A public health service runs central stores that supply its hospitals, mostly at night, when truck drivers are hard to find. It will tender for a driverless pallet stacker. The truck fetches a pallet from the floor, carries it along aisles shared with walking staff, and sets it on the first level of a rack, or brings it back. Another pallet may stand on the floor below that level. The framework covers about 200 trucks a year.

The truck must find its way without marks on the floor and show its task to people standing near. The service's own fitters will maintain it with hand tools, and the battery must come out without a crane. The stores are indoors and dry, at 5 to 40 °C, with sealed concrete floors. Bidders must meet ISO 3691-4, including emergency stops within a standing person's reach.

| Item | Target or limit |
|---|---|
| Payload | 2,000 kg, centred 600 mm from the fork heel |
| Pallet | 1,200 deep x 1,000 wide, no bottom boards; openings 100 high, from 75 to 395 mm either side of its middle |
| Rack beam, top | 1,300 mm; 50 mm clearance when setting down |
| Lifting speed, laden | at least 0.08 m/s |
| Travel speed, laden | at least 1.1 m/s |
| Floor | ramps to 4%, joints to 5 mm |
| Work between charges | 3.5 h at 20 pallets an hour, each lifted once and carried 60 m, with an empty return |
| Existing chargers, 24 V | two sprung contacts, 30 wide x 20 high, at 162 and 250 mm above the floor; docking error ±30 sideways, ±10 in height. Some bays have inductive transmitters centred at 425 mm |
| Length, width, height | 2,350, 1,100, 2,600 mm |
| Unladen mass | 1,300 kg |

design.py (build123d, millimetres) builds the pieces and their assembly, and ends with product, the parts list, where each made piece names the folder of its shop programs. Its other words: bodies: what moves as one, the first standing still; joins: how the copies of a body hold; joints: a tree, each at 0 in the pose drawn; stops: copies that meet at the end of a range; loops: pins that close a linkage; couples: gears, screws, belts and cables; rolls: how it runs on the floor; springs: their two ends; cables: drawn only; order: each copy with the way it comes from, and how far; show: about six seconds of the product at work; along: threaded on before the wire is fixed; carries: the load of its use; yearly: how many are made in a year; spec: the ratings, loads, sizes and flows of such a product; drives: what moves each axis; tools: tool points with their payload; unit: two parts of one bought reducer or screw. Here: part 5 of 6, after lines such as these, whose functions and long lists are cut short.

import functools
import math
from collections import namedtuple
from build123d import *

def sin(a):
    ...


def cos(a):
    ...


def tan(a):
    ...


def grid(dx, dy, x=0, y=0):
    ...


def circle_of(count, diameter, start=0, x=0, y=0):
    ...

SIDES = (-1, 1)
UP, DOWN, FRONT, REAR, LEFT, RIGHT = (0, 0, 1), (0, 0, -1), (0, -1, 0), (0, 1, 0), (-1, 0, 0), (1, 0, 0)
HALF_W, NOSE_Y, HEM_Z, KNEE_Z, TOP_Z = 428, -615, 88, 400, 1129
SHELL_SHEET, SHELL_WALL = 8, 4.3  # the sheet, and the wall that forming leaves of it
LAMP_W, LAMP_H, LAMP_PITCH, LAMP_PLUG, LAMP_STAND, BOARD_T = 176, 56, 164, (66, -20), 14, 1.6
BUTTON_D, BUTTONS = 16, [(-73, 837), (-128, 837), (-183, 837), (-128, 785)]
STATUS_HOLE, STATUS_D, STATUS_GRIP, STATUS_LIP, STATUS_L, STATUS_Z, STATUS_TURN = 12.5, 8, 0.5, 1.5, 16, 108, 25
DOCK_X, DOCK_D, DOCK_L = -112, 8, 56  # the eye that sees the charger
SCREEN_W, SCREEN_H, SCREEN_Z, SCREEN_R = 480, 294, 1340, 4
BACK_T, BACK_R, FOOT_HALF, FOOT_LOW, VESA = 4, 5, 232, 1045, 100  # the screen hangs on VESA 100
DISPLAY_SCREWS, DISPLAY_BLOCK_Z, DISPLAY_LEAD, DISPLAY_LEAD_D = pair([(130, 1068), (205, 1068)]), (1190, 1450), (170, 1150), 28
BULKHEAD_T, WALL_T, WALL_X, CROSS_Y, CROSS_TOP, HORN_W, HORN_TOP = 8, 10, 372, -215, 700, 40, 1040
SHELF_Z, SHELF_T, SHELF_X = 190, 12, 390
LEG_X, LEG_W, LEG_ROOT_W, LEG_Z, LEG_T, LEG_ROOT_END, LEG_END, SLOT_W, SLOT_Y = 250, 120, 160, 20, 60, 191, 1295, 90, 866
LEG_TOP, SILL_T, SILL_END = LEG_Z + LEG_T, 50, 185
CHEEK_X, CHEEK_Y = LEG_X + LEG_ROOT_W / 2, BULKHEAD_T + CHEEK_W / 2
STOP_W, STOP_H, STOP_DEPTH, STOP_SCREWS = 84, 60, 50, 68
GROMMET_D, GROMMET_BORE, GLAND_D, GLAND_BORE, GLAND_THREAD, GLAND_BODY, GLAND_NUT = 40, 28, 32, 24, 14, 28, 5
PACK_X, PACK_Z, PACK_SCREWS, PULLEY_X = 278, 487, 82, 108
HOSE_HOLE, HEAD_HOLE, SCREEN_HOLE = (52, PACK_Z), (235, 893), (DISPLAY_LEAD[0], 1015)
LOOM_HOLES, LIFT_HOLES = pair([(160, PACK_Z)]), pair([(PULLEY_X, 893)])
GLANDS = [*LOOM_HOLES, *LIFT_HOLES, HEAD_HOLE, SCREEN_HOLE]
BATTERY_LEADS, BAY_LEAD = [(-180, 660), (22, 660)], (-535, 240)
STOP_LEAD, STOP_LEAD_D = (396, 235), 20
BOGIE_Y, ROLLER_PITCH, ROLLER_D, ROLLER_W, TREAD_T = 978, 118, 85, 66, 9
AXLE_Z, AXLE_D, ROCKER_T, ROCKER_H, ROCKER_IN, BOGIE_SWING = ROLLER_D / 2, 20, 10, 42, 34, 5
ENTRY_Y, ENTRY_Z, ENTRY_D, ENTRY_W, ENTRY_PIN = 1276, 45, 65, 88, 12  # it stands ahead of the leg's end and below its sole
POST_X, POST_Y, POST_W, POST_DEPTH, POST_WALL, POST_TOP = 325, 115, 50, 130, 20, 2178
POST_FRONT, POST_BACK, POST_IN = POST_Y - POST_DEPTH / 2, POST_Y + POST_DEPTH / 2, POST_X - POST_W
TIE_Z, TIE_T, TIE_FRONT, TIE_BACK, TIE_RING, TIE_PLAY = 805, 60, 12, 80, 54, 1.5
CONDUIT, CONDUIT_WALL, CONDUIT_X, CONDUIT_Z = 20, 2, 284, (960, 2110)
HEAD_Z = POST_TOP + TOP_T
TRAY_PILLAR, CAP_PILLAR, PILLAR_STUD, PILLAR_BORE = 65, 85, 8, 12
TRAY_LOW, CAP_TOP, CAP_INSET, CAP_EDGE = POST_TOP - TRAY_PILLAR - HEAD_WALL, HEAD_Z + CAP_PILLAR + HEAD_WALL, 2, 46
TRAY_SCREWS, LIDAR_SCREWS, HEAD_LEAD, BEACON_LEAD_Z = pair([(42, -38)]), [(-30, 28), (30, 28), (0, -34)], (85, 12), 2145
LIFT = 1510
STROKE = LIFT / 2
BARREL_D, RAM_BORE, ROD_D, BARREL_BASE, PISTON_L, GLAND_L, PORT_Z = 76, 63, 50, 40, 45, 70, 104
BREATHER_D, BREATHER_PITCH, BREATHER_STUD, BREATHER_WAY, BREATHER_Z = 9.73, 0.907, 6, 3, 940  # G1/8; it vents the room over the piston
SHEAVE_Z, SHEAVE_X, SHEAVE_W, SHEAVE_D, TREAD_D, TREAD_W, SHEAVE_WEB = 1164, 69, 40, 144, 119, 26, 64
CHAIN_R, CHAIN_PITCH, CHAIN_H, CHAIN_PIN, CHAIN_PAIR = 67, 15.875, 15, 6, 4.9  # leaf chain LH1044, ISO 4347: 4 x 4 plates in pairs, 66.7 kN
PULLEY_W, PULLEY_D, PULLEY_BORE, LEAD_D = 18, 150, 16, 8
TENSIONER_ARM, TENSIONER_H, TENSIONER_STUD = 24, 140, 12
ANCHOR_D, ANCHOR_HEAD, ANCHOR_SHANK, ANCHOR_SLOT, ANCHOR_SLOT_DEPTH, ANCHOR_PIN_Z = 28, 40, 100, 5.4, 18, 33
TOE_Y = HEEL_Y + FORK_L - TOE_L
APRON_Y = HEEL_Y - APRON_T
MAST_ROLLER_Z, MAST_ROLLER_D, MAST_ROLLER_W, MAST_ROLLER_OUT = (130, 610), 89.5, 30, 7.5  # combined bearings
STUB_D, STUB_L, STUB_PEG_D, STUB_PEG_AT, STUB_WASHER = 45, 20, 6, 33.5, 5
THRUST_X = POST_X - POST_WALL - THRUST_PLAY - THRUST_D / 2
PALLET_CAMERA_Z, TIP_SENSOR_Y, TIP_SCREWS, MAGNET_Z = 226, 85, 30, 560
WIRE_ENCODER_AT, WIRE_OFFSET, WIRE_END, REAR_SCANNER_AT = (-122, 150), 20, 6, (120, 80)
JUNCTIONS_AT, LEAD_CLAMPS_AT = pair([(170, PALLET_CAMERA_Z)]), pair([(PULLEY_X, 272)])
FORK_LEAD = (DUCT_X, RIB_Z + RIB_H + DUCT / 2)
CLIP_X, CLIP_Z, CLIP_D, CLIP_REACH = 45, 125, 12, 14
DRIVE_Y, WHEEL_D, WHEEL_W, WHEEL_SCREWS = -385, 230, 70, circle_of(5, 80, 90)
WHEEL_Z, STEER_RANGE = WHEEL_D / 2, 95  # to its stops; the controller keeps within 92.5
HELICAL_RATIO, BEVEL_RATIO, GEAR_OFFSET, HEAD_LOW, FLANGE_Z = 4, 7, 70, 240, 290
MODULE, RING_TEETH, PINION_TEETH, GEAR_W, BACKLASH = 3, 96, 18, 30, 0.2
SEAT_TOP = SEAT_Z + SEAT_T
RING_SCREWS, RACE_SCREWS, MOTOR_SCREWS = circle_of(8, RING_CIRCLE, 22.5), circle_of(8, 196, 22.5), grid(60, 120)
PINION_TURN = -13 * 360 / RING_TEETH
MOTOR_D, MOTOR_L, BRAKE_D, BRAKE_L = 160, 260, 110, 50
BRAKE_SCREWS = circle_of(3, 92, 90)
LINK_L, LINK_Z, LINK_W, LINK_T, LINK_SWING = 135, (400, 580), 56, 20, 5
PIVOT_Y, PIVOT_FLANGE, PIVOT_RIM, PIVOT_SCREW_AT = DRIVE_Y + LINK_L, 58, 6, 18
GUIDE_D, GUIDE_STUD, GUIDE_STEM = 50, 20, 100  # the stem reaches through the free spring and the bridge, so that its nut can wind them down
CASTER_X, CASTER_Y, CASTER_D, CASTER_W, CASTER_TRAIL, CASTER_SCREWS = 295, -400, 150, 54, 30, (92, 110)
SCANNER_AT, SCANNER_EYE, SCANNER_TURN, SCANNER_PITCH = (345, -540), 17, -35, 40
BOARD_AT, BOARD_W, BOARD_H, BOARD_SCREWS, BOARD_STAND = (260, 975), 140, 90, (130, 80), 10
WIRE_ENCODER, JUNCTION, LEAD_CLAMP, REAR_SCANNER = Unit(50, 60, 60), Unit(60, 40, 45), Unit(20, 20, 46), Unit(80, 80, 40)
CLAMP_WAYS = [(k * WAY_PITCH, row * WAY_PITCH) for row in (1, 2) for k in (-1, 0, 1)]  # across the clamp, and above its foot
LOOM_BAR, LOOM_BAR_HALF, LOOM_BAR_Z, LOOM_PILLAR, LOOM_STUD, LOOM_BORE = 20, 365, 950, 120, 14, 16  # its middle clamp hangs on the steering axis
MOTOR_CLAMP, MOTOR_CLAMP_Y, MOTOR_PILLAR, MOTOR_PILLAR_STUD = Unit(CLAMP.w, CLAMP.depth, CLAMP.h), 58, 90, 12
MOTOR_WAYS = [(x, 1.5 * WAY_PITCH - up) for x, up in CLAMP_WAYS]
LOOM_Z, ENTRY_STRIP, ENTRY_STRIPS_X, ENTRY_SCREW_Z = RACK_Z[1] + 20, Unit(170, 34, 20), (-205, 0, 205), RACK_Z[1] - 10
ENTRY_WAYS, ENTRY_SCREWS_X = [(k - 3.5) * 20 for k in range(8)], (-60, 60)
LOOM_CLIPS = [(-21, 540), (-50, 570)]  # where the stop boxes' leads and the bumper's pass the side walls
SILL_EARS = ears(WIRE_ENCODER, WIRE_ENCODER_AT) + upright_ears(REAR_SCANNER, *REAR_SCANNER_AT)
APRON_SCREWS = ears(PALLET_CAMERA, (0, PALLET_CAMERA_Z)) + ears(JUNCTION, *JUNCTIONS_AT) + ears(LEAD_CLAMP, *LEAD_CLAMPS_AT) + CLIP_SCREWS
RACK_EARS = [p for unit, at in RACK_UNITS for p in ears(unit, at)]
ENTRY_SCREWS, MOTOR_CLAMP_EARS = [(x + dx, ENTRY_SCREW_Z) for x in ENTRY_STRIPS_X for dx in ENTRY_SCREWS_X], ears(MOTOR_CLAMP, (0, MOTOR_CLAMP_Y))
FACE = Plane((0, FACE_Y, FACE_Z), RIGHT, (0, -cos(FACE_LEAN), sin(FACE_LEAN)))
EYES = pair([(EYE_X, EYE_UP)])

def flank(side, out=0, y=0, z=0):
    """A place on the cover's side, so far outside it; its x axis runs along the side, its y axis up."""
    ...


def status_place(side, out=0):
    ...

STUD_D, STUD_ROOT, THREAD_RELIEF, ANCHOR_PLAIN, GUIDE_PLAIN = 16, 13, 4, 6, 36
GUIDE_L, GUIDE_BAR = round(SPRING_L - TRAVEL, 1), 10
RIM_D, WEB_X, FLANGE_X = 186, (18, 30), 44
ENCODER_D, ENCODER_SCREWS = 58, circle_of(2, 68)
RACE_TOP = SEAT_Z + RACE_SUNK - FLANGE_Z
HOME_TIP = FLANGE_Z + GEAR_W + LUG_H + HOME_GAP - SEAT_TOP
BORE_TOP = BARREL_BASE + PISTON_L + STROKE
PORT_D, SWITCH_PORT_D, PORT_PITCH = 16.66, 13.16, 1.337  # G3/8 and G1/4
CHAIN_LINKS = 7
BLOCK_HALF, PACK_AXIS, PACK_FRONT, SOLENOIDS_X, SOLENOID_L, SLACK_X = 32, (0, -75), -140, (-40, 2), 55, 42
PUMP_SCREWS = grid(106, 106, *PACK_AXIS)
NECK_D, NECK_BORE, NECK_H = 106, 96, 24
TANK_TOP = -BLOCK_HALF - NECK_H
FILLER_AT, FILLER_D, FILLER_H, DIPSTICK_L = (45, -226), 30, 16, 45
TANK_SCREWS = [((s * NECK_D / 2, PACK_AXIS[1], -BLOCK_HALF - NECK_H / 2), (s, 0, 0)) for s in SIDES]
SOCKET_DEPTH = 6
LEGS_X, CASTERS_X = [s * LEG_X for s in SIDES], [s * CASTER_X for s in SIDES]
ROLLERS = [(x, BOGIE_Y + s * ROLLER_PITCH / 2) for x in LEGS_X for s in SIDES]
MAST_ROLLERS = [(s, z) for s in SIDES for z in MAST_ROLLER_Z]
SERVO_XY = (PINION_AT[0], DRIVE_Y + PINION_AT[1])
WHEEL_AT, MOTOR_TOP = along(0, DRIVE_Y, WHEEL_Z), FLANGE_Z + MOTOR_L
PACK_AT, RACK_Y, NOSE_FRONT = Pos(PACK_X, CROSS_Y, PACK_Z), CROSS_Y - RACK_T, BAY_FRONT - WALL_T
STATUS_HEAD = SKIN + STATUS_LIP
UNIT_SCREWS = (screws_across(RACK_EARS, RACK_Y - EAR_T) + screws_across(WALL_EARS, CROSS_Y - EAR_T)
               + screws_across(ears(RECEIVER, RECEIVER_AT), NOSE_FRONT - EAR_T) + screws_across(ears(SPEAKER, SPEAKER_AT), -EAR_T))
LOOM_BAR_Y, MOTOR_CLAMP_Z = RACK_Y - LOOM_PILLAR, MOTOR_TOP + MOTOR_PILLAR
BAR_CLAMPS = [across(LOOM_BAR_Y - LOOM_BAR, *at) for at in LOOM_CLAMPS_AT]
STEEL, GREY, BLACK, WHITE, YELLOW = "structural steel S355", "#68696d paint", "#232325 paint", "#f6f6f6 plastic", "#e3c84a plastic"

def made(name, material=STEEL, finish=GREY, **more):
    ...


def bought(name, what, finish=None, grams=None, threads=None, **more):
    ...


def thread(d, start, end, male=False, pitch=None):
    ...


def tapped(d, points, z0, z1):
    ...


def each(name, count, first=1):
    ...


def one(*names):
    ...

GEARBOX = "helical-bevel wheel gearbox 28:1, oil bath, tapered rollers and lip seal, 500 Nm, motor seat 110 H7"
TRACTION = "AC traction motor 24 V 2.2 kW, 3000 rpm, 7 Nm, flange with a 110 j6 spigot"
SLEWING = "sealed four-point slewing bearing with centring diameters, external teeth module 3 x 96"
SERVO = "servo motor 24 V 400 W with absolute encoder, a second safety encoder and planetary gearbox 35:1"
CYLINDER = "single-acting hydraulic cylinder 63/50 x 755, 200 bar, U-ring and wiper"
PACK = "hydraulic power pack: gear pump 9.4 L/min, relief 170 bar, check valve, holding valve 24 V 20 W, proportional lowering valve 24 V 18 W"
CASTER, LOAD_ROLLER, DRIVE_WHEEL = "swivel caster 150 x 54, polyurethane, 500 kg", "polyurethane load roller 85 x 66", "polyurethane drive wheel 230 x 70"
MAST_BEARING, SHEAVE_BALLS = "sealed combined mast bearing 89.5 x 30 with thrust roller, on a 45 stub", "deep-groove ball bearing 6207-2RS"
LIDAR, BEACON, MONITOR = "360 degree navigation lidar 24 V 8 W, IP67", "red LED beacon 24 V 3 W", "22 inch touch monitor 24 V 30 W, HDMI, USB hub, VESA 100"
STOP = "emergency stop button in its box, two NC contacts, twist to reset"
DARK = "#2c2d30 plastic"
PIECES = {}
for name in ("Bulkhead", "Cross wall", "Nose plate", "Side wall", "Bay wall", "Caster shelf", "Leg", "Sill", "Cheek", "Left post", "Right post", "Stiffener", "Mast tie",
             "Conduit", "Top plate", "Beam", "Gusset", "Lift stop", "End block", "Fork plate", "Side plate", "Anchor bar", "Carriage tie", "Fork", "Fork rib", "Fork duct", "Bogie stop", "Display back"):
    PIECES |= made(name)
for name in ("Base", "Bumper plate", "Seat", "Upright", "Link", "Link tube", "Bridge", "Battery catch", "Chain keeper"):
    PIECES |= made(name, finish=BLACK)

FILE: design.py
for entry in (
    made("Fork toe", "cast steel"), made("Rocker", finish="zinc steel"),
    made("Roller axle", "steel C45", "zinc steel"), made("Bogie pin", "steel C45", "zinc steel"), made("Entry pin", "steel C45", "zinc steel"),
    made("Entry roller", "acetal (POM)", YELLOW), made("Cable pulley", "acetal (POM)", DARK), made("Slide strip", "acetal (POM)", WHITE),
    made("Crosshead", "alloy steel 42CrMo4", "blackened steel"), made("Sheave", "alloy steel 42CrMo4"),
    made("Chain anchor", "alloy steel 42CrMo4", "zinc steel", threads=[thread(16, (0, 0, -ANCHOR_PLAIN), (0, 0, -ANCHOR_SHANK), True)]),
    made("Pivot pin", "steel C45", "zinc steel"), made("Steering lug", "steel C45", "zinc steel"),
    made("Pinion", "alloy steel 42CrMo4", "blackened steel"), made("Spring", "spring steel", "#c8281e paint"),
    made("Spring guide", "steel C45", "zinc steel", threads=[thread(16, (0, 0, -THREAD_RELIEF), (0, 0, -GUIDE_STUD), True), thread(16, (0, 0, GUIDE_L + GUIDE_PLAIN), (0, 0, GUIDE_L + GUIDE_STEM), True)]),
    made("Electrical panel", "aluminium 5052-H32", "aluminium"), made("Interface board", "FR4", "#1d6b3a plastic"), made("Lamp board", "FR4", WHITE),
    made("Charge block", "acetal (POM)", "#4c4d51 plastic"), made("Charge bar", "brass C360", "brass"),
    made("Shell", "ABS", WHITE), made("Skirt", "ABS", "#6c6d71 plastic"), made("Nose panel", "acrylic", "#262627 plastic"),
    made("Light guide", "acrylic", "#6cc83c plastic"), made("Lamp window", "acrylic", "#ffffff plastic"), *[made(name, "aluminium 6061-T6", "aluminium") for name in ("Cover block", "Pin block", "Loom bar")],
    made("Socket lid", finish="#6c6d71 paint"), made("Bezel", "ABS", "#707175 plastic"), made("Head tray", "ABS", WHITE), made("Head cap", "ABS", "#76777b plastic"),
    made("Lidar guard", "aluminium 5052-H32", "#3a3c3e paint"), made("Guard spacer", "stainless steel 304", "stainless steel"),

    bought("Gear case", GEARBOX, "#3c4f66 paint", 17000, tapped(10, RING_SCREWS, FLANGE_Z, FLANGE_Z - 20)),
    bought("Wheel shaft", GEARBOX, "steel", 4000, tapped(10, WHEEL_SCREWS, WEB_X[1], FLANGE_X)),
    bought("Bevel shaft", GEARBOX, "steel", 2200), bought("Input pinion", GEARBOX, "steel", 150),
    bought("Wheel hub", DRIVE_WHEEL, "cast iron", 5000), bought("Drive tyre", DRIVE_WHEEL, "#b8402a plastic", 1200, material="polyurethane"),
    bought("Traction stator", TRACTION, "aluminium", 13000, tapped(8, MOTOR_SCREWS, 0, 18) + tapped(6, BRAKE_SCREWS + MOTOR_CLAMP_EARS, MOTOR_L, MOTOR_L - 14)),
    bought("Traction rotor", TRACTION, "steel", 6000),
    bought("Brake", "spring-applied brake 24 V 25 W, 16 Nm", "blackened steel", 2400, tapped(3, ENCODER_SCREWS, BRAKE_L, BRAKE_L - 8)),
    bought("Traction encoder", "hollow-shaft safety encoder 1024 lines, two separate outputs", DARK, 200),
    bought("Ring gear", SLEWING, "steel", 5400), bought("Ring race", SLEWING, "steel", 4400, tapped(10, RACE_SCREWS, RACE_TOP, RACE_TOP - 25)),
    bought("Steering servo", SERVO, BLACK, 3000), bought("Servo shaft", SERVO, "steel", 220, tapped(5, [(0, 0)], 0.5, 16)),
    bought("Pinion key", "parallel key DIN 6885 5 x 5 x 22", "steel"), bought("Pinion washer", "shaft end washer 5.5 x 26 x 3", "zinc steel"),
    bought("Home switch", "inductive switch M12 x 1, 4 mm range, 24 V", "chrome", 30, [thread(12, (0, 0, 28), (0, 0, HOME_TIP), True, 1)]),
    *[bought(name, f"PTFE-lined steel bush ISO 3547 20 x 23 x {wide}", "bronze") for name, wide in (("Link bush", LINK_T), ("Rocker bush", ROCKER_T))],
    bought("Link washer", "PTFE-faced thrust washer 20 x 36, picked from 1 to 5 thick", "bronze"),
    bought("Ram barrel", CYLINDER, BLACK, 12500, [thread(12, (0, 0, 0), (0, 0, 26)), thread(PORT_D, (BARREL_D / 2, 0, PORT_Z - LEG_TOP), (BARREL_D / 2 - 14, 0, PORT_Z - LEG_TOP), pitch=PORT_PITCH),
                                                  thread(BREATHER_D, *[(0, deep - BARREL_D / 2, BREATHER_Z - LEG_TOP) for deep in (0, BREATHER_STUD + 2)], pitch=BREATHER_PITCH)]),
    bought("Ram breather", "sintered bronze breather plug G1/8", "brass", 8, [thread(BREATHER_D, (0, 0, 0), (0, 0, -BREATHER_STUD), True, BREATHER_PITCH)]),
    bought("Ram rod", CYLINDER, "chrome", 16300),
    *[bought(name, what, "zinc steel", 150, [thread(d, (0, 0, 0), (0, 0, -11), True, PORT_PITCH)]) for name, what, d in (
        ("Burst valve", "hose burst valve G3/8 in a swivel elbow", PORT_D), ("Pump elbow", "long swivel elbow G3/8", PORT_D),
        ("Slack switch", "pressure switch G1/4, 24 V, opens under 5 bar, 250 bar proof", SWITCH_PORT_D))],
    bought("Valve block", PACK, "aluminium", 4000, [thread(10, (x, 0, z), (x, -20, z)) for x, z in circle_of(2, PACK_SCREWS)] + tapped(6, PUMP_SCREWS, BLOCK_HALF, BLOCK_HALF - 16)
           + [thread(6, (s * NECK_BORE / 2, y, z), (x - s * 20, y, z)) for (x, y, z), (s, _, _) in TANK_SCREWS]
           + [thread(PORT_D, (0, 0, 0), (0, -14, 0), pitch=PORT_PITCH), thread(SWITCH_PORT_D, (SLACK_X, PACK_FRONT, 0), (SLACK_X, PACK_FRONT + 14, 0), pitch=PORT_PITCH)]),
    bought("Pump motor", "DC pump motor 24 V 3 kW", BLACK, 12000),
    bought("Oil tank", "hydraulic tank 7 L with top filler, holding 6.1 L of oil", "#e8e2c8 plastic", 6300, [thread(FILLER_D, (*FILLER_AT, TANK_TOP + FILLER_H), (*FILLER_AT, TANK_TOP), pitch=2)]),
    bought("Filler cap", "breather cap M30 x 2 with dipstick", DARK, 30, [thread(FILLER_D, (0, 0, 0), (0, 0, -12), True, 2)]),
    bought("Tank pad", "self-adhesive NBR buffer 50 x 24", "black rubber", material="rubber NBR"),
    bought("Chain end", "leaf chain LH1044, 87 pitches long: one of its two ends", "blackened steel", 150),
    bought("Chain pin", "hardened anchor pin 5.95 x 31 for leaf chain LH1044, with head and groove", "blackened steel"),
    bought("Mast shim", "pack of slotted alignment shims 75 x 75, picked from 2 to 8 thick", "stainless steel"), bought("Mast washer", "heavy washer DIN 7349 17 x 40 x 6", "zinc steel"),
    bought("Mast dowel", "hardened dowel pin ISO 8735 16 m6 x 40, with pulling thread", "steel"),
    bought("Mast roller hub", MAST_BEARING, "steel", threads=tapped(12, [(0, 0)], -STUB_L, 5)), bought("Mast roller", MAST_BEARING, "steel"), bought("Thrust roller", MAST_BEARING, "steel"),
    bought("Mast roller shims", "pack of shim rings DIN 988 45 x 56", "steel"), bought("Mast roller washer", "shaft end washer 13 x 56 x 5", "zinc steel"),
    *[bought(name, f"steel spacer {size}", "zinc steel") for name, size in (
        ("Sheave spacer", "35.2 x 45 x 6"), ("Roller spacer", "20.2 x 26 x 38"), ("Keeper spacer", "8.4 x 16 x 48"), ("Slide sleeve", "10.5 x 16 x 6"))],
    bought("Axle pin", "slotted spring pin ISO 8752 4 x 40", "blackened steel"),
    bought("Lead tensioner", "spring cable tensioner with clamp for 8 mm, 60 mm of travel, 40 to 80 N", "zinc steel", 180, [thread(8, (0, 0, 0), (0, 0, -TENSIONER_STUD), True)]),
    bought("Sheave inner ring", SHEAVE_BALLS, "steel"), bought("Sheave outer ring", SHEAVE_BALLS, "steel"),
    bought("Roller inner ring", "BEARING 6204"), bought("Roller outer ring", "BEARING 6204"), bought("Roller shim", "shim ring DIN 988 20 x 28 x 1", "steel"),
    bought("Roller core", LOAD_ROLLER, "steel"), bought("Roller tread", LOAD_ROLLER, YELLOW, 160, material="polyurethane"),
    bought("Caster plate", CASTER, "zinc steel", 1300), bought("Caster fork", CASTER, "zinc steel", 1500), bought("Caster wheel", CASTER, "#3a3a3c plastic", 2400),
    bought("Sheave circlip", "retaining clip DIN 471 35", "blackened steel", material="spring steel", flexible=True),
    *[bought(name, f"rubber grommet {size}", "black rubber", material="rubber") for name, size in (
        ("Grommet", "40/28 for 8"), ("Battery lead grommet", "40/28 for 10"), ("Bay grommet", "40/28 for 20"), ("Display grommet", "28/22"), ("Stop lead grommet", "20/8"), ("Status grommet", "12.5/7.5"))],
    bought("Cable gland", "cable gland M32 x 1.5, long thread, with multi-hole insert", DARK, 30, [thread(GLAND_D, (0, 0, 0), (0, 0, -GLAND_THREAD), True, 1.5)]),
    bought("Gland nut", "lock nut M32 x 1.5", "chrome", 15, [thread(GLAND_D, (0, 0, 0), (0, 0, GLAND_NUT), pitch=1.5)]),
    *[bought(name, f"rubber edge bush for square tube {size}", "black rubber", material="rubber") for name, size in (("Conduit bush", "20 x 2"), ("Duct bush", "10 x 1"))],
    bought("Bumper edge", "pressure-sensitive safety edge 34 x 30, two channels", "black rubber", 2200, material="rubber"),

    bought("Battery", "LiFePO4 battery 25.6 V 200 Ah with management and protection board, thermistors, 300 A pole fuse, keyed socket, handles, CAN and remote on-off input", "#2d4f8a paint", 70000),
    bought("Battery plug", "keyed two-pole battery plug 320 A for 70 mm2 cable", "#c42a1e plastic", 450),
    bought("Traction inverter", "AC traction inverter 24 V 250 A, CAN, safe torque off, brake output", DARK, 2600),
    bought("Steering drive", "servo drive 24 V 50 A peak, CAN, safe torque off", DARK, 700),
    bought("Pump controller", "DC pump controller 24 V 250 A with ramps, CAN, enable input and proportional valve output", DARK, 1200),
    bought("Vehicle computer", "fanless vehicle computer 24 V 40 W, CAN, RS485, Ethernet, HDMI, 2 USB", "aluminium", 1600),
    bought("Safety controller", "modular two-channel safety controller with speed, angle and height monitor, 32 plugs, 24 V 12 W", "#e8c21a plastic", 900),
    bought("Network switch", "Ethernet switch, 5 ports with 24 V feed, dual-band Wi-Fi, 24 V 8 W", "#55585c paint", 350),
    bought("Converter", "isolated DC converter 24 V to 24 V, 360 W", "aluminium", 700),
    bought("Line contactor", "DC contactor 400 A with mirror contact, coil 24 V 10 W with suppressor", DARK, 700),
    bought("Contactor", "DC contactor 200 A with mirror contact, coil 24 V 8 W with suppressor", DARK, 450),
    bought("Precharge relay", "precharge relay with resistor 10 ohm 25 W and 5 A fuse, coil 24 V 1 W", DARK, 80),
    bought("Battery fuses", "four-way fuse block 400 A with fuses 125, 50, 20 and 63 A", "#d8d4c8 plastic", 450),
    bought("Drive fuses", "four-way fuse block 400 A with fuses 40, 200, 10 and 200 A", "#d8d4c8 plastic", 450),
    bought("Minus bar", "copper bus bar 600 A on its insulator, eight M8 studs", DARK, 600),
    bought("CAN hub", "passive CAN hub, 8 ports, with terminators and a 24 V feed for its sensors", DARK, 120),
    bought("Control fuses", "current-limiting electronic fuse block 24 V 20 A, one feed and seven ways set to 2, 2, 3, 3, 2, 5 and 2 A", "#d8d4c8 plastic", 200),
    bought("Terminal block", "plug-in through-terminal strip, 24 separate terminals without bridges, 24 V 6 A", "#9a9c9f plastic", 150),
    bought("Charge socket", "keyed charging socket 24 V 80 A with shrouded contacts and a two-channel pilot switch, which the plug opens before its poles touch", "#c42a1e plastic", 80), bought("Lid magnet", "neodymium disc magnet 8 x 4", "chrome", 2),
    *[bought(name, "floating blind-mate connector, 24 poles, 24 V 3 A", DARK, 50) for name in ("Cover socket", "Cover plug")],
    bought("Bar sleeve", "brass spacer sleeve 8.4 x 16 x 35", "brass"), bought("Bar lug", "insulated cable lug 25 mm2, M8", "copper"),
    bought("Inductive receiver", "inductive charging receiver 24 V 1 kW", DARK, 2000),
    bought("Dock sensor", "infrared receiver M8 x 1 for the charger's coded beam, 24 V", "chrome", 20, [thread(DOCK_D, (0, 0, 0), (0, 0, -DOCK_L), True, 1)]),
    bought("Inertial unit", "inertial sensor 24 V, CAN", "#c04a1e paint", 70), bought("Voice alarm", "voice alarm 24 V 10 W", DARK, 250),
    bought("Fan", "fan 120 x 25, 24 V 4 W", DARK, 160), bought("Finger guard", "wire finger guard 120", "chrome", 40),
    bought("Safety scanner", "safety laser scanner 270 degrees, 24 V 4 W", "#b9bbbe paint", 600, tapped(5, circle_of(2, SCANNER_PITCH), SHELF_Z, SHELF_Z - 12)),
    bought("Rear scanner", "compact safety laser scanner 270 degrees, 24 V 4 W", "#e8c21a plastic", 600),
    bought("Stop box", STOP, "#6c6d71 plastic", 160), bought("Stop knob", STOP, "#c42a1e plastic", 30),
    bought("Height switch", "bistable magnetic switch 88 x 25 x 13, 24 V, 15 mm range", "#6c6d71 plastic", 40), bought("Switch magnet", "permanent magnet 40 x 20 x 16 in a holder with slotted ears", DARK, 50),
    bought("Height encoder", "absolute safety draw-wire encoder 2 m, PL d, with wire-break contact, two-channel SSI output and CAN, 24 V", "aluminium", 400),
    bought("Pallet camera", "depth camera 24 V 6 W", DARK, 400), bought("Code reader", "code reader 24 V 4 W", DARK, 250),
    bought("Carriage switch", "M12 Ethernet switch, 3 ports, fed by its trunk, 24 V 2 W", DARK, 200), bought("Sensor junction", "M12 junction box for two safety sensors, 8-core trunk", DARK, 120),
    bought("Lead clamp", "polyamide clamp for 8 mm cable, on a foot", DARK, 20), *[bought(name, "polyamide P-clip for 5 mm cable", DARK, 2) for name in ("Cable clip", "Loom clip")],
    bought("Loom clamp", "split six-way cable clamp on a foot, with rubber inserts for 4 to 12 mm", DARK, 60),
    bought("Motor clamp", "split six-way cable clamp with a flange, with rubber inserts for 4 to 12 mm", DARK, 60),
    bought("Entry strip", "split eight-way cable entry strip, with rubber grommets for 4 to 12 mm that grip each lead", DARK, 110),
    bought("Wire end", "threaded wire terminal M4", "stainless steel", 3, [thread(4, (0, 0, 0), (0, 0, WIRE_END), True)]),
    bought("Tip sensor", "photoelectric switch 24 V with test input", DARK, 40, tapped(4, circle_of(2, TIP_SCREWS, 90), 0, -12)),
    bought("Lidar", LIDAR, DARK, 800, tapped(5, LIDAR_SCREWS, HEAD_Z, HEAD_Z + 14)), bought("Lidar optic", LIDAR, "#5c2430 plastic", 200),
    bought("Beacon base", BEACON, "#8a8a8d plastic", 60, [thread(12, (0, 0, TRAY_LOW), (0, 0, TRAY_LOW + 14), True)]), bought("Beacon dome", BEACON, "#d01410 plastic", 60),
    bought("Monitor", MONITOR, BLACK, 4000, tapped(4, grid(VESA, VESA), 0, 12)), bought("Screen", MONITOR, "#101a26 plastic", 900),
    bought("Front camera", "USB camera with two microphones, 5 V 1 W", "#c8c9cc plastic", 40),
    *[bought(name, f"{kind} push button 16 mm, 24 V", "#85868a paint", 20, [thread(BUTTON_D, (0, 0, 0), (0, 0, -28), True, 1)]) for name, kind in (("Power button", "latching"), ("Button", "momentary"))],
    bought("Status lamp", "push-in LED indicator for a grommet, 24 V 0.5 W", "#1c5a58 plastic", 4),
    bought("Marker lamp", "self-adhesive LED side marker 24 V 1 W", "#d9dadc plastic", 10),
    *[bought(name, f"hexagon spacer M{d} x {length}, male and female", "brass", None, [thread(d, (0, 0, 0), (0, 0, -stud), True), thread(d, (0, 0, length), (0, 0, length - bore))])
      for name, d, length, stud, bore in (("Board spacer", 3, BOARD_STAND, 5, 7), ("Tray pillar", 4, TRAY_PILLAR, PILLAR_STUD, PILLAR_BORE), ("Cap pillar", 4, CAP_PILLAR, PILLAR_STUD, PILLAR_BORE),
                                          ("Motor pillar", 6, MOTOR_PILLAR, MOTOR_PILLAR_STUD, MOTOR_PILLAR_STUD), ("Loom pillar", 8, LOOM_PILLAR, LOOM_STUD, LOOM_BORE))],
    bought("Lamp stand", "bonding standoff M3 x 14", "stainless steel", 3, tapped(3, [(0, 0)], LAMP_STAND, LAMP_STAND - 8)),
):
    PIECES |= entry
for standard, names in {
    "ISO4762 M3x6": ["Board screw", "Lamp screw"], "ISO4762 M3x8": ["Encoder screw"], "ISO4762 M4x8": ["Entry screw"], "ISO4762 M4x10": ["Unit screw", "Reader screw", "Socket screw"],
    "ISO4762 M4x12": ["Magnet screw", "Clamp screw"], "ISO4762 M4x16": ["Switch screw"],
    "ISO4762 M4x35": ["Fan screw"], "ISO4762 M4x50": ["Guard screw"], "ISO4762 M5x12": ["Sill unit screw"], "ISO4762 M5x16": ["Pinion screw"], "ISO4762 M5x20": ["Scanner screw", "Stop screw"],
    "ISO4762 M5x40": ["Lidar screw"], "ISO4762 M6x12": ["Inverter screw", "Carriage unit screw", "Connector screw", "Motor clamp screw", "Clip screw"], "ISO4762 M6x16": ["Tank screw", "Bay unit screw"],
    "ISO4762 M6x20": ["Pump screw"], "ISO4762 M6x25": ["Servo screw"], "ISO4762 M6x35": ["Charge screw"], "ISO4762 M6x60": ["Brake screw"],
    "ISO4762 M8x16": ["Panel screw", "Catch screw"], "ISO4762 M8x20": ["Pivot screw"], "ISO4762 M8x30": ["Loom bar screw"],
    "ISO4762 M8x50": ["Bar screw"], "ISO4762 M8x65": ["Motor screw"], "ISO4762 M8x70": ["Keeper screw"],
    "ISO4762 M10x20": ["Caster screw"], "ISO4017 M10x25": ["Battery screw"], "ISO4762 M10x25": ["Wheel screw", "Pack screw"], "ISO4762 M10x35": ["Ring screw", "Bridge screw"],
    "ISO4762 M10x40": ["Race screw"], "ISO4762 M10x50": ["Home screw"], "ISO4762 M10x70": ["Top screw"], "ISO4762 M12x30": ["Mast roller screw"], "ISO4762 M16x35": ["Mast screw"],
    "ISO7380 M4x12": ["Monitor screw", "Tray screw"], "ISO7380 M6x16": ["Bezel screw"], "ISO7380 M6x20": ["Cover screw"], "ISO7380 M8x12": ["Display screw"], "ISO7380 M8x20": ["Bumper screw"],
    "ISO10642 M4x16": ["Tip screw"], "ISO10642 M5x16": ["Slide screw"], "ISO10642 M6x35": ["Bar face screw"], "ISO10642 M12x70": ["Ram screw"],
    "ISO4026 M6x25": ["Entry set screw", "Bogie set screw"], "ISO4026 M8x20": ["Crosshead set screw"],
    "ISO2338 12x30": ["Battery key"], "ISO2338 12x50": ["Cover pin"], "ISO2338 16x35": ["Steering stop"],
    "ISO4032 M16": ["Anchor nut", "Guide nut"], "ISO4035 M16": ["Anchor lock nut", "Setting nut", "Guide lock nut"], "ISO4035 M12": ["Beacon nut"],
    "ISO4035 M16x1": ["Button nut"], "ISO4035 M12x1": ["Home nut"], "ISO4035 M8x1": ["Dock nut"], "ISO7089 M6": ["Charge washer"], "ISO7089 M8": ["Bar washer"],
    "DIN6799 4": ["Chain pin clip"], "DIN6799 12": ["Pulley circlip"],
}.items():
    PIECES |= {name: {"bought": standard} for name in names}

TWO, FOUR = (1, 2), (1, 2, 3, 4)
BODIES = {
    "frame": one("Base"),
    "lower link": each("Link", 2) + ["Link tube-1"] + each("Link bush", 2) + each("Link bush", 2, 5),
    "upper link": each("Link", 2, 3) + ["Link tube-2"] + each("Link bush", 2, 3) + each("Link bush", 2, 7),
    "seat": one("Seat", "Ring race", "Steering servo", "Home switch", "Home nut", "Spring guide", "Guide nut", "Guide lock nut") + each("Upright", 2) + each("Steering stop", 2)
            + each("Race screw", 8) + each("Servo screw", 4) + [c for name in ("Pivot pin", "Link washer", "Pivot screw") for c in each(name, 4, 5)],
    "pinion": one("Pinion", "Servo shaft", "Pinion key", "Pinion washer", "Pinion screw"),
    "drive unit": one("Gear case", "Ring gear", "Traction stator", "Brake", "Traction encoder", "Steering lug", "Home screw", "Motor clamp")
                  + each("Ring screw", 7) + each("Motor screw", 4) + each("Brake screw", 3) + each("Encoder screw", 2) + each("Motor pillar", 2) + each("Motor clamp screw", 2),
    "drive wheel": one("Wheel shaft", "Wheel hub", "Drive tyre") + each("Wheel screw", 5),
    "bevel shaft": one("Bevel shaft"),
    "rotor": one("Traction rotor", "Input pinion"),
    "ram": one("Ram rod", "Crosshead", "Crosshead set screw", "Chain keeper") + each("Sheave inner ring", 4)
           + [c for name in ("Sheave spacer", "Sheave circlip", "Pulley circlip", "Keeper spacer", "Keeper screw") for c in each(name, 2)],
    "carriage": one("Fork plate", "Anchor bar", "Carriage tie", "Pallet camera", "Carriage switch", "Sensor junction", "Code reader", "Switch magnet", "Wire end")
                + each("Carriage unit screw", len(APRON_SCREWS))
                + [c for name in ("Side plate", "Fork", "Fork duct", "Duct bush", "Fork toe", "Tip sensor", "Reader screw", "Lead clamp", "Cable clip", "Setting nut", "Magnet screw") for c in each(name, 2)]
                + [c for name in ("Mast roller hub", "Mast roller shims", "Mast roller washer", "Mast roller screw", "Fork rib", "Tip screw") for c in each(name, 4)]
                + [c for name in ("Chain anchor", "Anchor nut", "Anchor lock nut", "Chain end", "Chain pin", "Chain pin clip") for c in each(name, 2, 3)],
    **{f"sheave {k}": [f"Sheave-{k}", *each("Sheave outer ring", 2, 2 * k - 1)] for k in TWO},
    **{f"cable pulley {k}": [f"Cable pulley-{k}"] for k in TWO},
    **{f"mast roller {k}": [f"Mast roller-{k}"] for k in FOUR},
    **{f"thrust roller {k}": [f"Thrust roller-{k}"] for k in FOUR},
    **{f"bogie {k}": [c for name in ("Rocker", "Rocker bush", "Roller axle", "Roller spacer") for c in each(name, 2, 2 * k - 1)]
                     + [c for name in ("Roller inner ring", "Roller shim", "Axle pin") for c in each(name, 4, 4 * k - 3)] for k in TWO},
    **{f"load roller {k}": [f"Roller core-{k}", f"Roller tread-{k}", *each("Roller outer ring", 2, 2 * k - 1)] for k in FOUR},
    **{f"entry roller {k}": [f"Entry roller-{k}"] for k in TWO},
    **{f"caster {k}": [f"Caster fork-{k}"] for k in TWO},
    **{f"caster wheel {k}": [f"Caster wheel-{k}"] for k in TWO},
}


def joined(how, *pairs):
    return [[a, b, how] for a, b in pairs]


# Welds are MAG fillets; forks and ribs are bevelled and welded through at the heel, and the seams under the posts are ground flush; beads and bevels are left out
# The posts are welded in a jig that sets their webs; their tracks and the faces that are clamped to the cheeks are left bare of powder.
# The covers' trim, blocks and standoffs are bonded with polyurethane adhesive. Screws in metal get medium threadlocker; mast, ring and wheel screws are class 10.9.
# Bearing rings and dowels are drawn at their nominal sizes; the crosshead's journals are k5 and the dowels m6
JOINS = (
    joined("weld", ("Base-1", "Bulkhead-1"), ("Base-1", "Cross wall-1"), ("Base-1", "Nose plate-1"), ("Sill-1", "Bulkhead-1"), ("Top plate-1", "Beam-1"), ("Anchor bar-1", "Fork plate-1"),
           ("Left post-1", "Mast tie-1"), ("Right post-1", "Mast tie-1"), ("Left post-1", "Stiffener-1"), ("Right post-1", "Stiffener-2"), ("Right post-1", "Conduit-1"),
           *[(f"{a}-{k}", f"{b}-1") for k in TWO for a, others in (
               ("Side wall", ("Bulkhead", "Cross wall")), ("Bay wall", ("Base", "Cross wall", "Nose plate")), ("Caster shelf", ("Cross wall",)), ("Leg", ("Bulkhead", "Sill")),
               ("Cheek", ("Bulkhead",)), ("Gusset", ("Beam", "Top plate")), ("Lift stop", ("Top plate",)),
               ("Side plate", ("Fork plate", "Anchor bar", "Carriage tie")), ("Fork", ("Fork plate",)), ("Upright", ("Seat",))) for b in others],
           *[(f"{a}-{k}", f"{b}-{k}") for k in TWO for a, b in (("Caster shelf", "Bay wall"), ("Caster shelf", "Side wall"), ("Cheek", "Leg"), ("Fork toe", "Fork"))],
           ("Fork duct-1", "Fork rib-2"), ("Fork duct-2", "Fork rib-3"),
           *[(f"{a}-{k}", f"{b}-{(k + 1) // 2}") for k in FOUR for a, b in (("Fork rib", "Fork"), ("Bogie stop", "Leg"), ("Link", "Link tube"))],
           *[(f"Fork rib-{k}", "Fork plate-1") for k in FOUR])
    + joined("press", *[(c, "Conduit-1") for c in each("Conduit bush", 2)], *zip(each("Duct bush", 2), each("Fork duct", 2)), *zip(each("Status lamp", 2), each("Status grommet", 2)),
             ("Traction rotor-1", "Input pinion-1"), ("Pinion key-1", "Servo shaft-1"),
             ("Battery key-1", "Base-1"), ("Battery plug-1", "Battery-1"), *[(c, "Bulkhead-1") for c in each("Cover pin", 2)], *[(c, "Seat-1") for c in each("Steering stop", 2)],
             *[(f"{a}-{k}", f"{b}-{(k + 1) // 2}") for k in range(1, 9) for a, b in (("Axle pin", "Roller axle"), ("Roller outer ring", "Roller core"))],
             *[(f"Axle pin-{k + 1}", f"Rocker-{k // 4 * 2 + k % 2 + 1}") for k in range(8)], *[(f"Link bush-{k + 1}", f"Link-{k % 4 + 1}") for k in range(8)],
             *[p for k in FOUR for p in ((f"Sheave outer ring-{k}", f"Sheave-{(k + 1) // 2}"), (f"Sheave inner ring-{k}", "Crosshead-1"), (f"Rocker bush-{k}", f"Rocker-{k}"),
                                         (f"Mast dowel-{k}", f"Cheek-{(k + 1) // 2}"), (f"Mast dowel-{k}", "Left post-1" if k < 3 else "Right post-1"))])
    + joined("glue", ("Skirt-1", "Shell-1"), ("Nose panel-1", "Shell-1"), ("Light guide-1", "Shell-1"), ("Front camera-1", "Bezel-1"), ("Bumper edge-1", "Bumper plate-1"), ("Tank pad-1", "Caster shelf-2"),
             *[(c, "Shell-1") for c in each("Lid magnet", 2) + each("Lamp window", 2) + each("Lamp stand", 4) + each("Cover block", 6) + each("Cover block", 2, 11) + each("Pin block", 2)],
             *[(c, "Bezel-1") for c in each("Cover block", 4, 7)],
             *[(c, "Skirt-1") for c in each("Marker lamp", 2)])
    + joined("magnet", *[("Socket lid-1", c) for c in each("Lid magnet", 2)])
)


def hinge(name, on, moves, at, axis=RIGHT, **more):
    return {"name": name, "type": "hinge", "on": on, "moves": moves, "at": list(at), "axis": list(axis), **more}


SWING = [-LINK_SWING, LINK_SWING]
JOINTS = [
    hinge("suspension", "frame", "lower link", (0, PIVOT_Y, LINK_Z[0]), range=SWING, holds_by="load"),
    hinge("seat pivot", "lower link", "seat", (0, DRIVE_Y, LINK_Z[0])),
    hinge("upper link pivot", "frame", "upper link", (0, PIVOT_Y, LINK_Z[1])),
    hinge("steering", "seat", "drive unit", (0, DRIVE_Y, FLANGE_Z + GEAR_W / 2), UP, range=[-STEER_RANGE, STEER_RANGE]),
    hinge("steering pinion", "seat", "pinion", (*SERVO_XY, SEAT_TOP), UP),
    hinge("traction", "drive unit", "drive wheel", (0, DRIVE_Y, WHEEL_Z)),
    hinge("bevel stage", "drive unit", "bevel shaft", (GEAR_OFFSET, DRIVE_Y, HEAD_LOW), UP),
    hinge("traction motor", "drive unit", "rotor", (0, DRIVE_Y, FLANGE_Z), UP),
    {"name": "lift", "type": "slide", "on": "frame", "moves": "carriage", "at": [0, POST_Y, sum(MAST_ROLLER_Z) / 2], "axis": list(UP), "range": [0, LIFT]},
    {"name": "ram", "type": "slide", "on": "frame", "moves": "ram", "at": [0, POST_Y, LEG_TOP + BORE_TOP], "axis": list(UP), "range": [0, STROKE]},
    *[hinge(f"cable pulley {k}", "ram", f"cable pulley {k}", (s * PULLEY_X, POST_Y, SHEAVE_Z)) for k, s in zip(TWO, SIDES)],
    *[hinge(f"sheave {k}", "ram", f"sheave {k}", (s * SHEAVE_X, POST_Y, SHEAVE_Z)) for k, s in zip(TWO, SIDES)],
    *[hinge(f"mast roller {k}", "carriage", f"mast roller {k}", (s * (POST_IN + MAST_ROLLER_W / 2), POST_Y, z)) for k, (s, z) in zip(FOUR, MAST_ROLLERS)],
    *[hinge(f"thrust roller {k}", "carriage", f"thrust roller {k}", (s * THRUST_X, POST_Y, z), REAR) for k, (s, z) in zip(FOUR, MAST_ROLLERS)],
    *[hinge(f"bogie {k}", "frame", f"bogie {k}", (x, BOGIE_Y, AXLE_Z), range=[-BOGIE_SWING, BOGIE_SWING], holds_by="load") for k, x in zip(TWO, LEGS_X)],
    *[hinge(f"load roller {k}", f"bogie {(k + 1) // 2}", f"load roller {k}", (x, y, AXLE_Z)) for k, (x, y) in zip(FOUR, ROLLERS)],
    *[hinge(f"entry roller {k}", "frame", f"entry roller {k}", (x, ENTRY_Y, ENTRY_Z)) for k, x in zip(TWO, LEGS_X)],
    *[hinge(f"caster {k}", "frame", f"caster {k}", (x, CASTER_Y, SHELF_Z - 16), UP) for k, x in zip(TWO, CASTERS_X)],
    *[hinge(f"caster wheel {k}", f"caster {k}", f"caster wheel {k}", (x, CASTER_Y + CASTER_TRAIL, CASTER_D / 2)) for k, x in zip(TWO, CASTERS_X)],
]


def put(what, way=None, travel=60, **more):
    what = [what] if isinstance(what, str) else what
    return {"put": what, **({"from": list(way), "travel": travel} if way else {}), **more}


def in_turn(names, way, travel=60):
    return [put(name, way, travel) for name in names]


def outward(name, first=1, travel=60, each_side=1):
    """The copies on the left from the left, those on the right from the right."""
    return [put(each(name, each_side, first + k * each_side), way, travel) for k, way in enumerate((LEFT, RIGHT))]


def group(name, *steps):
    return {"group": name, "steps": list(steps)}


def bearing(kind, k, way, travel=60):
    return put([f"{kind} inner ring-{k}", f"{kind} outer ring-{k}"], way, travel)


def anchor(k):
    return group(f"anchor {k}", put(f"Chain anchor-{k}"), put(f"Chain end-{k}", UP), put(f"Chain pin-{k}", LEFT), put(f"Chain pin clip-{k}", FRONT, 20),
                 *[put(f"Setting nut-{k - 2}", DOWN, 80)] * (k > 2))


def bogie(k):
    steps = []
    for n in (2 * k - 1, 2 * k):
        steps.append(group(f"roller {n}", put([f"Roller core-{n}", f"Roller tread-{n}"]), bearing("Roller", 2 * n - 1, LEFT), put(f"Roller spacer-{n}", RIGHT),
                           bearing("Roller", 2 * n, RIGHT), put(f"Roller axle-{n}", RIGHT, 100), *outward("Roller shim", 2 * n - 1)))
        steps.append(group(f"rocker {n}", put(f"Rocker-{n}"), put(f"Rocker bush-{n}", RIGHT, 20)))
    return [*steps, group(f"bogie {k}", put(f"@rocker {2 * k - 1}"), *in_turn([f"@roller {2 * k - 1}", f"@roller {2 * k}", f"@rocker {2 * k}"], RIGHT), put(each("Axle pin", 4, 4 * k - 3), UP)),
            put(f"@bogie {k}", REAR, 450), put(f"Entry roller-{k}", UP, 80), put([f"Bogie pin-{k}", f"Entry pin-{k}"], (LEFT, RIGHT)[k - 1], 150),
            put([f"Bogie set screw-{k}", f"Entry set screw-{k}"], UP, 40)]


def pivots(first, ways, washers_from, travel):
    """The four pivots of the bay walls, or of the uprights; the ways are those of the left and the right pins."""
    return [put(f"{part}-{k}", *move) for k in range(first, first + 4)
            for part, move in (("Link washer", (washers_from, travel)), ("Pivot pin", (ways[(k - 1) % 2], 45)), ("Pivot screw", (ways[(k - 1) % 2], 25)))]


FACE_OUT = tuple(FACE.z_dir)
FACE_IN = tuple(-FACE.z_dir)
RACK_SCREW_COUNT = len(RACK_EARS)
ORDER = [
    # Weldments
    put("Base-1"), put("Bulkhead-1", REAR), put("Cross wall-1", UP), put(each("Bay wall", 2), UP), put("Nose plate-1", FRONT), *outward("Caster shelf"), *outward("Side wall"),
    put("Sill-1", REAR), put(each("Leg", 2), REAR), put(each("Bogie stop", 4), UP, 30), *outward("Cheek"),
    group("mast", put("Mast tie-1"), put(["Left post-1", "Right post-1"], REAR), put(each("Stiffener", 2), REAR), put("Conduit-1", FRONT)),
    group("seat", put("Seat-1"), put(each("Upright", 2), UP), put(each("Steering stop", 2), DOWN, 30)),
    *[group(f"link frame {k}", put(f"Link tube-{k}"), *outward("Link", 2 * k - 1), *outward("Link bush", 2 * k - 1, 20), *outward("Link bush", 2 * k + 3, 20)) for k in TWO],
    *[group(f"fork {k}", put(f"Fork-{k}"), put(each("Fork rib", 2, 2 * k - 1), DOWN), put(f"Fork duct-{k}", (LEFT, RIGHT)[k - 1], 20), put(f"Fork toe-{k}", REAR)) for k in TWO],
    # Running gear
    *bogie(1), *bogie(2),
    *[put([f"Caster plate-{k}", f"Caster fork-{k}", f"Caster wheel-{k}"], DOWN, 200) for k in TWO], put(each("Caster screw", 8), DOWN, 30),
    group("drive unit", put(one("Gear case", "Wheel shaft", "Bevel shaft", "Input pinion")), put(one("Ring gear", "Ring race"), UP), put("Steering lug-1", UP),
          put(each("Ring screw", 7) + one("Home screw"), UP), put("@seat", UP), put(each("Race screw", 8), UP),
          group("servo", put(one("Steering servo", "Servo shaft")), put("Pinion key-1", (cos(PINION_TURN + 180 / PINION_TEETH), sin(PINION_TURN + 180 / PINION_TEETH), 0), 20)),
          put("@servo", UP, 80), put(each("Servo screw", 4), UP, 40), put("Pinion-1", DOWN, 70), put("Pinion washer-1", DOWN), put("Pinion screw-1", DOWN),
          put("Home switch-1", UP), put("Home nut-1", UP), put("Spring guide-1", UP), *in_turn(["@link frame 1", "@link frame 2"], REAR, 200), *pivots(5, (RIGHT, LEFT), FRONT, 60),
          put(one("Traction stator", "Traction rotor"), UP, 260), put(each("Motor screw", 4), DOWN, 80), put("Brake-1", UP, 90), put(each("Brake screw", 3), UP, 70),
          put("Traction encoder-1", UP), put(each("Encoder screw", 2), UP),
          put(one("Wheel hub", "Drive tyre"), LEFT, 200), put(each("Wheel screw", 5), LEFT)),
    # The charge bars are wired while the bay is empty
    group("charge block", put("Charge block-1"), put(each("Charge bar", 2), FRONT), put(each("Bar face screw", 4), FRONT)),
    put("@charge block", FRONT), put(each("Charge washer", 2), FRONT), put(each("Charge screw", 2), FRONT), put("Dock sensor-1", FRONT), put("Dock nut-1", FRONT), put("Bay grommet-1", LEFT, 30),
    *[put(each(name, 2), REAR) for name in ("Bar sleeve", "Bar lug", "Bar washer", "Bar screw")],
    put("@drive unit", UP, 1100), *pivots(1, (LEFT, RIGHT), UP, 260),
    put("Spring-1", UP, 260), put("Bridge-1", UP, 150), put("Guide nut-1", UP, 80), put(each("Bridge screw", 4), UP), put("Guide lock nut-1", UP),
    # Mast and lift
    put(one("Grommet") + each("Stop lead grommet", 2) + each("Battery lead grommet", 2), FRONT, 20), put(each("Cover pin", 2), FRONT, 20),
    put(one("Height encoder", "Rear scanner"), UP), put(each("Sill unit screw", len(SILL_EARS)), UP, 30),
    group("mast with switches", put("@mast"), put("Conduit bush-1", DOWN, 20), put("Conduit bush-2", UP, 20), put(each("Height switch", 2), RIGHT), put(each("Switch screw", 4), RIGHT)),
    put("@mast with switches", UP, 1100), put(each("Mast shim", 4), REAR, 140), *outward("Mast washer", each_side=2), *outward("Mast screw", each_side=2),
    put(each("Mast dowel", 2), RIGHT, 50), put(each("Mast dowel", 2, 3), LEFT, 50),
    put(each("Cable gland", len(GLANDS)), FRONT, 20), put(each("Gland nut", len(GLANDS)), REAR, 20), put(each("Lead tensioner", 2), UP, 30),
    put(one("Ram barrel", "Ram rod"), UP, 1100), put("Ram screw-1", DOWN, 80), put("Burst valve-1", path=[[14, 0, 0], [0, 1400, 0]]), put("Ram breather-1", FRONT, 20),
    *[anchor(k) for k in FOUR],
    group("carriage", put("Fork plate-1"), put("Anchor bar-1", FRONT), *outward("Side plate"), put("Carriage tie-1", UP, 100), *in_turn(["@fork 1", "@fork 2"], REAR),
          *[step for k, out, back in zip(FOUR, (LEFT, LEFT, RIGHT, RIGHT), (RIGHT, RIGHT, LEFT, LEFT)) for step in (
              put(f"Mast roller shims-{k}", out), put([f"Mast roller hub-{k}", f"Mast roller-{k}", f"Thrust roller-{k}"], out),
              put(f"Mast roller washer-{k}", back), put(f"Mast roller screw-{k}", back))],
          put(each("Duct bush", 2), path=[[0, 10, 0], [0, 0, -80]]), put(each("Tip sensor", 2), DOWN), put(each("Tip screw", 4), UP),
          put(one("Pallet camera", "Carriage switch", "Sensor junction", "Switch magnet") + each("Lead clamp", 2) + each("Cable clip", 2), FRONT),
          put(each("Carriage unit screw", len(APRON_SCREWS)) + each("Magnet screw", 2), FRONT), put("Wire end-1", DOWN, 20), put("Code reader-1", REAR), put(each("Reader screw", 2), REAR),
          *in_turn(["@anchor 3", "@anchor 4"], UP, 110), put(each("Anchor nut", 2, 3), DOWN, 80), put(each("Anchor lock nut", 2, 3), DOWN, 80)),
    put("@carriage", UP, 2200),

    *in_turn(["@anchor 1", "@anchor 2"], UP, 110), put(each("Anchor nut", 2), DOWN), put(each("Anchor lock nut", 2), DOWN),
    *[group(f"sheave {k}", put(f"Sheave-{k}"), bearing("Sheave", 2 * k - 1, LEFT), put(f"Sheave spacer-{k}", RIGHT), bearing("Sheave", 2 * k, RIGHT)) for k in TWO],
    group("crosshead", put("Crosshead-1"), put("@sheave 1", LEFT, 100), put("@sheave 2", RIGHT, 100), *outward("Sheave circlip"), *outward("Cable pulley"),
          put("Pulley circlip-1", REAR, 30), put("Pulley circlip-2", FRONT, 30)),
    put("@crosshead", UP, 100), put("Crosshead set screw-1", REAR), put(each("Keeper spacer", 2), UP), put("Chain keeper-1", UP), put(each("Keeper screw", 2), UP, 80),
    # Top frame and lidar head
    group("tray", put("Head tray-1"), put(one("Beacon base", "Beacon dome"), DOWN), put("Beacon nut-1", UP, 110)),
    group("top frame", put("Top plate-1"), put("Beam-1", DOWN), put(each("Gusset", 2) + each("Lift stop", 2), DOWN), put(each("Cap pillar", 4), UP), put(each("Tray pillar", 2), DOWN),
          put(one("Lidar", "Lidar optic"), UP, 100), put(each("Lidar screw", 3), DOWN, 100), put("@tray", FRONT, 120), put(each("Tray screw", 2), DOWN),
          put("Head cap-1", UP, 150), put(each("Guard spacer", 4), UP), put("Lidar guard-1", UP), put(each("Guard screw", 4), UP, 70)),
    put("@top frame", UP, 300), put(each("End block", 2), UP), put(each("Top screw", 4), UP, 90),
    # Supply and controls
    group("power pack", put("Valve block-1"), put("Oil tank-1", DOWN, 230), *outward("Tank screw"), put("Filler cap-1", UP, 80), put("Pump motor-1", UP), put(each("Pump screw", 4), UP), put("Slack switch-1", FRONT)),
    put("Tank pad-1", UP, 30), put("@power pack", FRONT, 400), put(each("Pack screw", 2), REAR, 40), put("Pump elbow-1", REAR, 40),
    put("Charge socket-1", RIGHT, 50), put(each("Socket screw", 2), RIGHT, 20), put("Cover socket-1", FRONT, 30), put(each("Connector screw", 2), FRONT, 20),
    put(one("Traction inverter", "Steering drive"), FRONT, 400), put(each("Inverter screw", 2), FRONT, 20),
    put(one("Converter", "Inertial unit"), path=[[0, -20, 0], [0, 0, 500]]), put(one("Inductive receiver", "Voice alarm", "Fan"), FRONT, 30),
    put(each("Unit screw", len(UNIT_SCREWS) - RACK_SCREW_COUNT, RACK_SCREW_COUNT + 1), FRONT, 20), put("Finger guard-1", FRONT, 20), put(each("Fan screw", 4), FRONT, 40),
    put("Minus bar-1", LEFT, 30), put("Pump controller-1", RIGHT, 30), *outward("Bay unit screw", 1, 20, 2),
    put(each("Loom clamp", 3, 4) + each("Motor pillar", 2), UP, 200), *outward("Clamp screw", 7, 20, 2), put("Motor clamp-1", UP), put(each("Clamp screw", 2, 11) + each("Motor clamp screw", 2), UP),
    put(each("Loom clip", 2), LEFT), put("Loom clip-3", RIGHT), put(each("Clip screw", 2), LEFT), put("Clip screw-3", RIGHT),
    group("panel", put("Electrical panel-1"),
          put(one("Vehicle computer", "Safety controller", "Network switch", "Precharge relay", "Line contactor", "Battery fuses", "Drive fuses", "CAN hub", "Control fuses", "Terminal block")
              + each("Contactor", 3) + each("Board spacer", 4), FRONT),
          put(each("Unit screw", RACK_SCREW_COUNT), FRONT), put("Interface board-1", FRONT), put(each("Board screw", 4), FRONT), put(each("Entry strip", 3), REAR), put(each("Entry screw", 6), REAR)),
    put("@panel", FRONT, 450), put(each("Panel screw", 4) + each("Loom pillar", 2), FRONT),
    group("loom bar", put("Loom bar-1"), put(each("Loom clamp", 3), FRONT), put(each("Clamp screw", 6), FRONT)), put("@loom bar", FRONT, 300), put(each("Loom bar screw", 2), FRONT),
    put(each("Safety scanner", 2), FRONT, 100), put(each("Scanner screw", 4), UP, 30),
    *[put([f"Stop box-{k}", f"Stop knob-{k}"], way) for k, way in zip(TWO, (LEFT, RIGHT))], *outward("Stop screw", each_side=2),
    group("bumper", put("Bumper plate-1"), put("Bumper edge-1", FRONT, 700)), put("@bumper", DOWN), put(each("Bumper screw", 6), DOWN),
    # Display; battery and cover come last, and come off first for service
    group("bezel", put("Bezel-1"), put(each("Cover block", 4, 7) + one("Front camera"), REAR, 80)),
    group("display", put("Display back-1"), put("Display grommet-1", FRONT), put(one("Monitor", "Screen"), FRONT), put(each("Monitor screw", 4), REAR), put("@bezel", FRONT, 90), put(each("Bezel screw", 4), REAR)),
    put("@display", UP, 100), put(each("Display screw", 4), REAR, 20),
    put(each("Slide strip", 2) + one("Battery key"), UP, 30), put(each("Slide screw", 8) + each("Slide sleeve", 4), UP, 20),
    put("Battery-1", RIGHT, 900), *[put(each("Battery screw", 2, k), path=[[0, 0, 30], [s * 200, 0, 0]]) for k, s in zip((1, 3), SIDES)],
    put("Battery catch-1", RIGHT), put(each("Catch screw", 2), RIGHT), put("Battery plug-1", path=[[0, 0, 380], [-300, 0, 0]]),
    group("cover", put("Shell-1"), put("Skirt-1", FRONT, 700), put("Nose panel-1", (0, -1, 1), 200), put(one("Light guide") + each("Lamp window", 2), FACE_OUT),
          put(each("Lamp stand", 4), FACE_IN), put(each("Lamp board", 2), FACE_IN), put(each("Lamp screw", 4), FACE_IN),
          put(each("Cover block", 6) + each("Cover block", 2, 11) + each("Pin block", 2), REAR), put("Cover plug-1", REAR), put(each("Connector screw", 2, 3), REAR),
          put(one("Power button") + each("Button", 3), tuple(flank(-1).z_dir)), put(each("Button nut", 4), tuple(-flank(-1).z_dir)), *outward("Marker lamp"),
          put(each("Lid magnet", 2), tuple(flank(1).z_dir)), put("Socket lid-1", tuple(flank(1).z_dir)),
          *[put(f"{part}-{k}", tuple(status_place(s).z_dir)) for k, s in zip(TWO, SIDES) for part in ("Status grommet", "Status lamp")]),
    put("@cover", FRONT, 750), put(each("Cover screw", 6), REAR, 30),
]


def cable(d, finish, *corners, radius=None):
    """Straight runs with bends of 3.5 diameters; a corner is (x, y, z) on the frame, or (body, x, y, z)."""
    radius = radius or 3.5 * d
    bodies = [c[0] if len(c) == 4 else "frame" for c in corners]
    points = [Vector(*c[-3:]) for c in corners]
    ways = [(b - a).normalized() for a, b in zip(points, points[1:])]
    stops = [(bodies[0], points[0], ways[0])]
    for body, point, come, go in zip(bodies[1:], points[1:], ways, ways[1:]):
        half = come.get_angle(go) / 2
        crown = point + (go - come).normalized() * radius * (1 / cos(half) - 1)
        stops += [(body, point - come * radius * tan(half), come), (body, crown, (come + go).normalized()), (body, point + go * radius * tan(half), go)]
    stops.append((bodies[-1], points[-1], ways[-1]))
    return {"d": d, "finish": finish, "through": [[body, list(point), list(way)] for body, point, way in stops]}


def end_to_end(first, *others):
    return {**first, "through": first["through"] + [stop for run in others for stop in run["through"][1:]]}


def over_sheave(d, finish, x, start, end):
    """Two strands that meet on top of a sheave or pulley."""
    top = ["ram", [x, POST_Y, SHEAVE_Z + CHAIN_R], list(REAR)]
    rising = [["frame", [x, POST_Y - CHAIN_R, start], list(UP)], ["ram", [x, POST_Y - CHAIN_R, SHEAVE_Z], list(UP)], top]
    falling = [top, ["ram", [x, POST_Y + CHAIN_R, SHEAVE_Z], list(DOWN)], ["carriage", [x, POST_Y + CHAIN_R, end], list(DOWN)]]
    return [{"d": d, "finish": finish, "through": run} for run in (rising, falling)]


def on(body, *corners):
    return [(body, *corner) for corner in corners]


def tips(unit, at, spots, out=-SOCKET_DEPTH, y=RACK_Y):
    """The floors of the sockets, or the tips of the studs, on a unit that faces the nose."""
    return [(at[0] + u, y - unit.depth - out, at[1] + v) for u, v in spots]


def bay_tips(place, unit, spots, out):
    return [tuple((place * Pos(u, v, unit.depth + out)).position) for u, v in spots]


def forward(tip, y):
    return [tip, (tip[0], y, tip[2])]


def sideways(tip, x):
    return [tip, (x, tip[1], tip[2])]


def upward(tip, z):
    return [tip, (tip[0], tip[1], z)]


def lead(d, finish, start, end, *between, radius=None):
    """From the corners at one end, by those between, to the corners at the other."""
    return cable(d, finish, *start, *between, *reversed(end), radius=radius)


def hop(d, finish, a, b, y):
    return lead(d, finish, forward(a, y), forward(b, y))


def over_panel(tip, y, way, back=CROSS_Y + 45):
    """Out of a socket, and through one of the entry strips' ways, counted from the left, to the back."""
    x = ENTRY_STRIPS_X[way // len(ENTRY_WAYS)] + ENTRY_WAYS[way % len(ENTRY_WAYS)]
    return [*forward(tip, y), (x, y, LOOM_Z), (x, back, LOOM_Z)]


def clamped(place, way, before, after):
    """Through one way of a loom clamp, straight for so far before and after its middle; downward where it stands upright."""
    x, z = CLAMP_WAYS[way]
    return [tuple((place * Pos(x, y, z)).position) for y in (before, -after)]


def gland(hole, front, back, dx=0, dz=0):
    return [(hole[0] + dx, y, hole[1] + dz) for y in (front, back)]


def bay_lead(outside, inside, dy, dz):
    return [(x, BAY_LEAD[0] + dy, BAY_LEAD[1] + dz) for x in (outside, inside)]


def conduit(dx, dy, low, high):
    return [(CONDUIT_X + dx, POST_FRONT - CONDUIT / 2 + dy, z) for z in (low, high)]


def over_motor(start, way, rise):
    """Through the clamp on the steered motor, in a slack bow to the clamp above the steering axis, and on to that height above the loom bar."""
    x, y = MOTOR_WAYS[way][0], DRIVE_Y + MOTOR_CLAMP_Y + MOTOR_WAYS[way][1]
    top, bottom = clamped(BAR_CLAMPS[1], way, rise, 32)
    return [*on("drive unit", *start, (x, y, MOTOR_CLAMP_Z + MOTOR_CLAMP.depth + 22), (x, bottom[1] - TWIST_BOW, LOOM_BAR_Z - 125)), bottom, top]


def to_inverter(start, way, rise, drop):
    """From the motor along the loom bar, and down through its left clamp."""
    return [*over_motor(start, way, rise), *clamped(BAR_CLAMPS[0], way // 3 * 3 + 2 - way % 3, rise, drop)]


def from_encoder(x):
    z, y = MOTOR_TOP + BRAKE_L + 16, DRIVE_Y + math.sqrt(ENCODER_D ** 2 / 4 - x ** 2)
    return [(x, y, z), (x, MOTOR_LEADS[-1][1], z)]


def to_carriage(side, start):
    """Through the bulkhead, round the loop that its tensioner draws on, over its pulley and through its clamp."""
    x, front, back, (box_x, box_z) = side * PULLEY_X, POST_Y - CHAIN_R, POST_Y + CHAIN_R, JUNCTIONS_AT[side > 0]
    top, bottom = TIE_Z + TIE_T + TENSIONER_H, LEAD_CLAMPS_AT[0][1]
    return end_to_end(cable(LEAD_D, MINUS, *start, *gland(LIFT_HOLES[side > 0], -85 + 25 * side, 125), (x, 125, top - 50), (x, front, top - 50), (x, front, top)),
                      *over_sheave(LEAD_D, MINUS, x, top, bottom),
                      cable(LEAD_D, MINUS, *on("carriage", (x, back, bottom), (x, back, box_z), (box_x - side * JUNCTION.w / 2, back, box_z))))


def to_monitor(dx):
    x = DISPLAY_LEAD[0] + dx
    return [*gland(SCREEN_HOLE, -80 - 3 * dx, 42, dx), (x, 42, DISPLAY_LEAD[1]), (x, -115, DISPLAY_LEAD[1]), (x, -115, SCREEN_Z - SCREEN_H / 2 - 13)]


def to_stop(side):
    x, z = STOP_LEAD
    y = LOOM_CLIPS[0][0]
    return [(side * OUTER_X, y, 800), (side * OUTER_X, y, z + 45), (side * x, y, z), (side * x, CHEEK_Y - STOP_W / 2, z)]


def to_fork_tip(side):
    x, z = FORK_LEAD
    corners = [(x - 40, APRON_Y - 19, z), (x, APRON_Y - 19, z), (x, TOE_Y + 25, z), (LEG_X - 40, TOE_Y + TIP_SENSOR_Y - 8, z - 3), (LEG_X - 11, TOE_Y + TIP_SENSOR_Y - 8, z - 3)]
    return [(side * x, y, z) for x, y, z in corners]


def in_cover(side, inside, y, z):
    return tuple(flank(side, -inside, y, z).origin)


def over_cover(y):
    """Under the cover's roof, from its right side to its left."""
    half = [(HALF_W - 22, y, 1030), (HALF_W - 85, y, 1088)]
    return [*half, *[(-x, y, z) for x, y, z in reversed(half)]]


def to_lamp(k):
    x, up = EYES[k]
    return [tuple(FACE.from_local_coords((x + LAMP_PLUG[0], up + LAMP_PLUG[1], -SHELL_WALL - LAMP_STAND - back))) for back in (BOARD_T + 6, 28)]


def to_status(side):
    return upward(tuple(status_place(side, STATUS_HEAD - STATUS_L + 3).origin + Vector(UP) * STATUS_D / 2), 150)


PLUS, MINUS, PHASE, SIGNAL, DATA = "#c0281e plastic", "black rubber", "#e0701c plastic", "#55585c plastic", "#2c7a48 plastic"
CHAIN_END = ANCHOR_PIN_Z + CHAIN_LINKS * CHAIN_PITCH + CHAIN_H / 2
OUTER_X, BUMPER_LEAD_Y, TWIST_BOW = WALL_X + WALL_T + CLIP_D / 2, LOOM_CLIPS[1][0], 50
